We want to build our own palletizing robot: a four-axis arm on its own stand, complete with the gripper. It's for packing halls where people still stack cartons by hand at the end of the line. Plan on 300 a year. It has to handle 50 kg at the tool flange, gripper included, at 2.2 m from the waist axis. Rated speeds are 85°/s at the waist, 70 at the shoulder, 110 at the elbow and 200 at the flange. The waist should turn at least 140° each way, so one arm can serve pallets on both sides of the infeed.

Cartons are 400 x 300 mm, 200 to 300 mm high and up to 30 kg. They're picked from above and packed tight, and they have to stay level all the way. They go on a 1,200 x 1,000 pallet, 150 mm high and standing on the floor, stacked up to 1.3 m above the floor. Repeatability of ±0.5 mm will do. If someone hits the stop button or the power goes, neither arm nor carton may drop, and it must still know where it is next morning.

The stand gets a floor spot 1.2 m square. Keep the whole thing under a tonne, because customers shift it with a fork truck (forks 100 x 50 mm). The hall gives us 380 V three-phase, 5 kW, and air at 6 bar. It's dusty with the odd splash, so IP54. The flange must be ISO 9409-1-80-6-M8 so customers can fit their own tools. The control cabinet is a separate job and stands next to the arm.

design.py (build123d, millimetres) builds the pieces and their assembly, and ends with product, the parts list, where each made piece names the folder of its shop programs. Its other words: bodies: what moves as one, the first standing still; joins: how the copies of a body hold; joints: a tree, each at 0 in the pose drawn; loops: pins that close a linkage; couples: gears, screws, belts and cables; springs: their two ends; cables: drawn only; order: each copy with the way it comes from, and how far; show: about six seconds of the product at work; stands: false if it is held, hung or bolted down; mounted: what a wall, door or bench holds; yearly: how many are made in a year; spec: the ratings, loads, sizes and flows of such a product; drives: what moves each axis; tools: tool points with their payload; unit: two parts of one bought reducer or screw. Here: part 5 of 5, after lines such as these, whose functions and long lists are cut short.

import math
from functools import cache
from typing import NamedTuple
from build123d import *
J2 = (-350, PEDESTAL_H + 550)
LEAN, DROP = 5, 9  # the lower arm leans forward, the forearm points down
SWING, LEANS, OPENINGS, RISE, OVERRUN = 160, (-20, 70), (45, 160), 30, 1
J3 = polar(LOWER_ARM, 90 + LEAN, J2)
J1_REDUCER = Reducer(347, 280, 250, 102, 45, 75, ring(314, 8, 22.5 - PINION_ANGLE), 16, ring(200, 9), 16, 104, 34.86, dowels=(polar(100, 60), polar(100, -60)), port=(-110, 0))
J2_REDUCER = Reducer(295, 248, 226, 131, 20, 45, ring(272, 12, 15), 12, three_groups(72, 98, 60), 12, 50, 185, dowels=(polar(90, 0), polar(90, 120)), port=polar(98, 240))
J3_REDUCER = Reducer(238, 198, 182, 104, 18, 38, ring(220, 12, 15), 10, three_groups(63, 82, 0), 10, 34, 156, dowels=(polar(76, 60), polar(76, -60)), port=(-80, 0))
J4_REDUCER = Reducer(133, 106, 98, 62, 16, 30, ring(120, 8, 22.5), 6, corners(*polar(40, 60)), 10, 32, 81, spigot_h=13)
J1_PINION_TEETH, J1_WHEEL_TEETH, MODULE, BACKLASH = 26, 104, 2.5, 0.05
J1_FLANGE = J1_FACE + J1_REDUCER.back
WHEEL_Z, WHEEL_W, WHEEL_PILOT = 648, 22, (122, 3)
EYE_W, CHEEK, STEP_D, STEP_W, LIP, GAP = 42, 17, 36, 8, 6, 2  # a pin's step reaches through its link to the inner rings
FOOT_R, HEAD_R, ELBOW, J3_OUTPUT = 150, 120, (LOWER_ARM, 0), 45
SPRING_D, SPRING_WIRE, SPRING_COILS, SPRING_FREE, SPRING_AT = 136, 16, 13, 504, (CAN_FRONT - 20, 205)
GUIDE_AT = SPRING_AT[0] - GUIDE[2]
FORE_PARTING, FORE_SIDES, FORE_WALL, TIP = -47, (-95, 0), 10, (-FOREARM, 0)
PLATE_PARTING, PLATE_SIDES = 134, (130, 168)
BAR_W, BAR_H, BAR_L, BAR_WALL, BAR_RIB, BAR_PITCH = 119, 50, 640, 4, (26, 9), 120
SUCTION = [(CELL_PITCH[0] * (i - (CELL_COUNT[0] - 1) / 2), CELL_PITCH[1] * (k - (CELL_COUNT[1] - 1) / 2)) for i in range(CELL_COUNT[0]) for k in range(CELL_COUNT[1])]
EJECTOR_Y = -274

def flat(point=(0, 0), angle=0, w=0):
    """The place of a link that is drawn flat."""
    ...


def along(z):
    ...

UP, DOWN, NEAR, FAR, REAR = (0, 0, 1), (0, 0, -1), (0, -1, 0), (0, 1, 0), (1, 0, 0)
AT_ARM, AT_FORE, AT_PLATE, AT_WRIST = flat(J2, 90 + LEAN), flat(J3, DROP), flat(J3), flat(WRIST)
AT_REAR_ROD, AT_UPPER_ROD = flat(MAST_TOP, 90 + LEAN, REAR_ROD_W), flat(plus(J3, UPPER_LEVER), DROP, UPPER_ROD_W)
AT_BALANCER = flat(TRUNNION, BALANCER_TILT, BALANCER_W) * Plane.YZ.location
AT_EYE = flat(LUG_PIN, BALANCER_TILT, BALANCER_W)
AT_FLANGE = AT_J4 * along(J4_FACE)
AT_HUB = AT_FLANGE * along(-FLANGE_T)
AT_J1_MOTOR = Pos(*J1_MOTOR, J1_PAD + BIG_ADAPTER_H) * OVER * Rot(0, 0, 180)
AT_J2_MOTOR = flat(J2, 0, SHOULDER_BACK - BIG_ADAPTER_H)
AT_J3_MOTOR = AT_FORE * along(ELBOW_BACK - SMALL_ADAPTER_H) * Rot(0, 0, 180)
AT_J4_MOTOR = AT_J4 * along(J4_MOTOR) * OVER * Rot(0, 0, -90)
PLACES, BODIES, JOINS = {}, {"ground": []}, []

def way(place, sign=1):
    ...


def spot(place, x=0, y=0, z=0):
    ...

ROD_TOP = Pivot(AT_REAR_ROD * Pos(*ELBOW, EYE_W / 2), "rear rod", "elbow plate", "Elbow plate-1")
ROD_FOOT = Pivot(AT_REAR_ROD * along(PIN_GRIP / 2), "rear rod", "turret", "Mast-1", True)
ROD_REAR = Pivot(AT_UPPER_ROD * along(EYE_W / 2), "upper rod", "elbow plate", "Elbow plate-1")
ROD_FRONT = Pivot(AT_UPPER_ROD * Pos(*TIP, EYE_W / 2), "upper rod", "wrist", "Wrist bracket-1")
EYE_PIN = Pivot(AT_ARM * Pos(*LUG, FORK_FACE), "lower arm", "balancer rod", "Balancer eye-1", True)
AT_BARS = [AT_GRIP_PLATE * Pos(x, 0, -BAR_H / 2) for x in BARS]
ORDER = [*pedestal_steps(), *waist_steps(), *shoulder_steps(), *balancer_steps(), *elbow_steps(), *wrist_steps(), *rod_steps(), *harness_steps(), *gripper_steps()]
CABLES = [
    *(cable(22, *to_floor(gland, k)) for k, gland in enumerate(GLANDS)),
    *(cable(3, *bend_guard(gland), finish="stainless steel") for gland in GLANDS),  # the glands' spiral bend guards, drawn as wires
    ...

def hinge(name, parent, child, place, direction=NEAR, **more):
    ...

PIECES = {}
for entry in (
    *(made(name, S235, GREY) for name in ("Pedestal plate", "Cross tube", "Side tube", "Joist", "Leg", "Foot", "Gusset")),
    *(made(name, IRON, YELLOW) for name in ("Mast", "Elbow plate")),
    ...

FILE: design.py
EFFICIENCY, OVERLOAD, J2_RANGE = 0.8, 3, [lean - LEAN for lean in LEANS]
J1_RATIO = J1_REDUCER.ratio * J1_WHEEL_TEETH / J1_PINION_TEETH


def drive(joint, copy, torque, ratio, limit, speed):
    """rated: the motor through its gearing, or the reducer's own rating if that is less; a reducer bears 2.5 times that."""
    frame, number = copy
    return {"joint": joint, "by": [f"Servo {frame} stator-{number}", f"Servo {frame} rotor-{number}"], "rated": round(min(torque * ratio * EFFICIENCY, limit)),
            "peak": round(min(OVERLOAD * torque * ratio * EFFICIENCY, 2.5 * limit)), "speed": speed, "brake": True}


product = {
    "name": "Four-axis palletizing robot, 50 kg",
    "yearly": 300,
    "pieces": PIECES,
    "bodies": BODIES,
    "joins": JOINS,
    "joints": [
        hinge("J1", "ground", "turret", along(J1_FLANGE), UP, range=[-SWING, SWING]),
        hinge("J2", "turret", "lower arm", flat(J2), range=J2_RANGE),
        # The elbow plate's stop lets the forearm rise by 30 only, so the elbow opens fully only after the lower arm has leant forward.
        hinge("J3", "lower arm", "forearm", flat(J3), FAR, range=[opening - (90 + LEAN - DROP) for opening in OPENINGS], after={"J2": 45}),
        hinge("elbow plate", "lower arm", "elbow plate", flat(J3, 0, PLATE_PARTING), range=[-J2_RANGE[1], -J2_RANGE[0]]),
        hinge("rear rod", "turret", "rear rod", AT_REAR_ROD, range=J2_RANGE),
        # The loops alone swing the wrist, the upper rod and the balancer, so they are given no range of their own
        hinge("wrist pivot", "forearm", "wrist", AT_WRIST),
        hinge("upper rod", "elbow plate", "upper rod", AT_UPPER_ROD),
        hinge("J4", "wrist", "tool", AT_FLANGE, UP, range=[-360, 360]),
        hinge("balancer swing", "turret", "balancer", AT_BALANCER),
        {"name": "balancer stroke", "type": "slide", "on": "balancer", "moves": "balancer rod", "at": spot(AT_BALANCER, z=GUIDE_AT), "axis": way(AT_BALANCER, -1), "range": [-1, 160]},
        hinge("centre gear", "turret", "centre gear", along(WHEEL_Z), UP),
        hinge("J1 rotor", "turret", "J1 rotor", AT_J1_MOTOR, UP),
        hinge("J2 rotor", "turret", "J2 rotor", AT_J2_MOTOR),
        hinge("J3 rotor", "forearm", "J3 rotor", AT_J3_MOTOR),
        hinge("J4 rotor", "wrist", "J4 rotor", AT_J4_MOTOR, UP),
    ],
    "loops": [
        {"between": ["rear rod", "elbow plate"], "at": spot(AT_REAR_ROD, *ELBOW, -EYE_W), "axis": list(NEAR)},
        {"between": ["upper rod", "wrist"], "at": spot(AT_UPPER_ROD, *TIP, -EYE_W), "axis": list(NEAR)},
        {"between": ["balancer rod", "lower arm"], "at": spot(AT_EYE), "axis": list(NEAR)},
    ],
    "couples": [
        {"follows": "centre gear", "drive": "J1", "ratio": -J1_REDUCER.ratio, "between": ["J1 sun sleeve-1", "J1 reducer carrier-1"], "unit": True},
        {"follows": "J1 rotor", "drive": "centre gear", "ratio": -J1_WHEEL_TEETH / J1_PINION_TEETH, "between": ["Pinion-1", "Centre gear-1"]},
        *({"follows": f"{axis} rotor", "drive": axis, "ratio": r.ratio, "between": [f"{axis} input gear-1", f"{axis} reducer carrier-1"], "unit": True}
          for axis, r in (("J2", J2_REDUCER), ("J3", J3_REDUCER), ("J4", J4_REDUCER))),
    ],
    "springs": [{"copy": "Balancer spring-1", "from": ["balancer", spot(AT_BALANCER, z=SPRING_AT[0])], "to": ["balancer rod", spot(AT_BALANCER, z=SPRING_AT[1])]}],
    "drives": [drive("J1", (180, 1), 19.1, J1_RATIO, 1960, 85), drive("J2", (180, 2), 19.1, J2_REDUCER.ratio, 3700, 70),
               drive("J3", (130, 1), 9.55, J3_REDUCER.ratio, 1600, 110), drive("J4", (80, 1), 2.39, J4_REDUCER.ratio, 245, 200)],
    "tools": [{"on": "Tool flange-1", "at": spot(AT_HUB), "payload_kg": 50}],  # gripper and carton together
    "cables": CABLES,
    "order": ORDER,
    "show": [
        {"move": {"J2": 22, "J3": 2}, "seconds": 1},
        {"move": {"J2": -8, "J3": -2}, "seconds": 0.8},
        {"move": {"J1": 110, "J2": 15, "J3": -8, "J4": -200}, "seconds": 1.6},
        {"move": {"J2": 40, "J3": -18.7}, "seconds": 1},
        {"move": {"J2": 10, "J3": -5}, "seconds": 0.9},
        {"move": {"J1": 0, "J2": 0, "J3": 0, "J4": 0}, "seconds": 1.5},
    ],
    "stands": False,
    "mounted": [name for name in BODIES["ground"] if name.startswith(("Foot", "Floor anchor"))],
    "spec": {"grams": 765000, "volts": 380, "watts": 5000, "ip": 54, "mates": [["Tool flange-1", "PCD 80"]],
             "loads": [{"on": "Tool flange-1", "newtons": 490, "way": list(DOWN)}],
             "flows": [{"of": "air", "bar": 0.8, "in": spot(AT_BARS[0], *SUCTION[0], -BAR_H / 2 - 2), "out": spot(AT_BARS[0], 0, EJECTOR_Y, BAR_H / 2 - 4), "bore": 0.7}]},
}
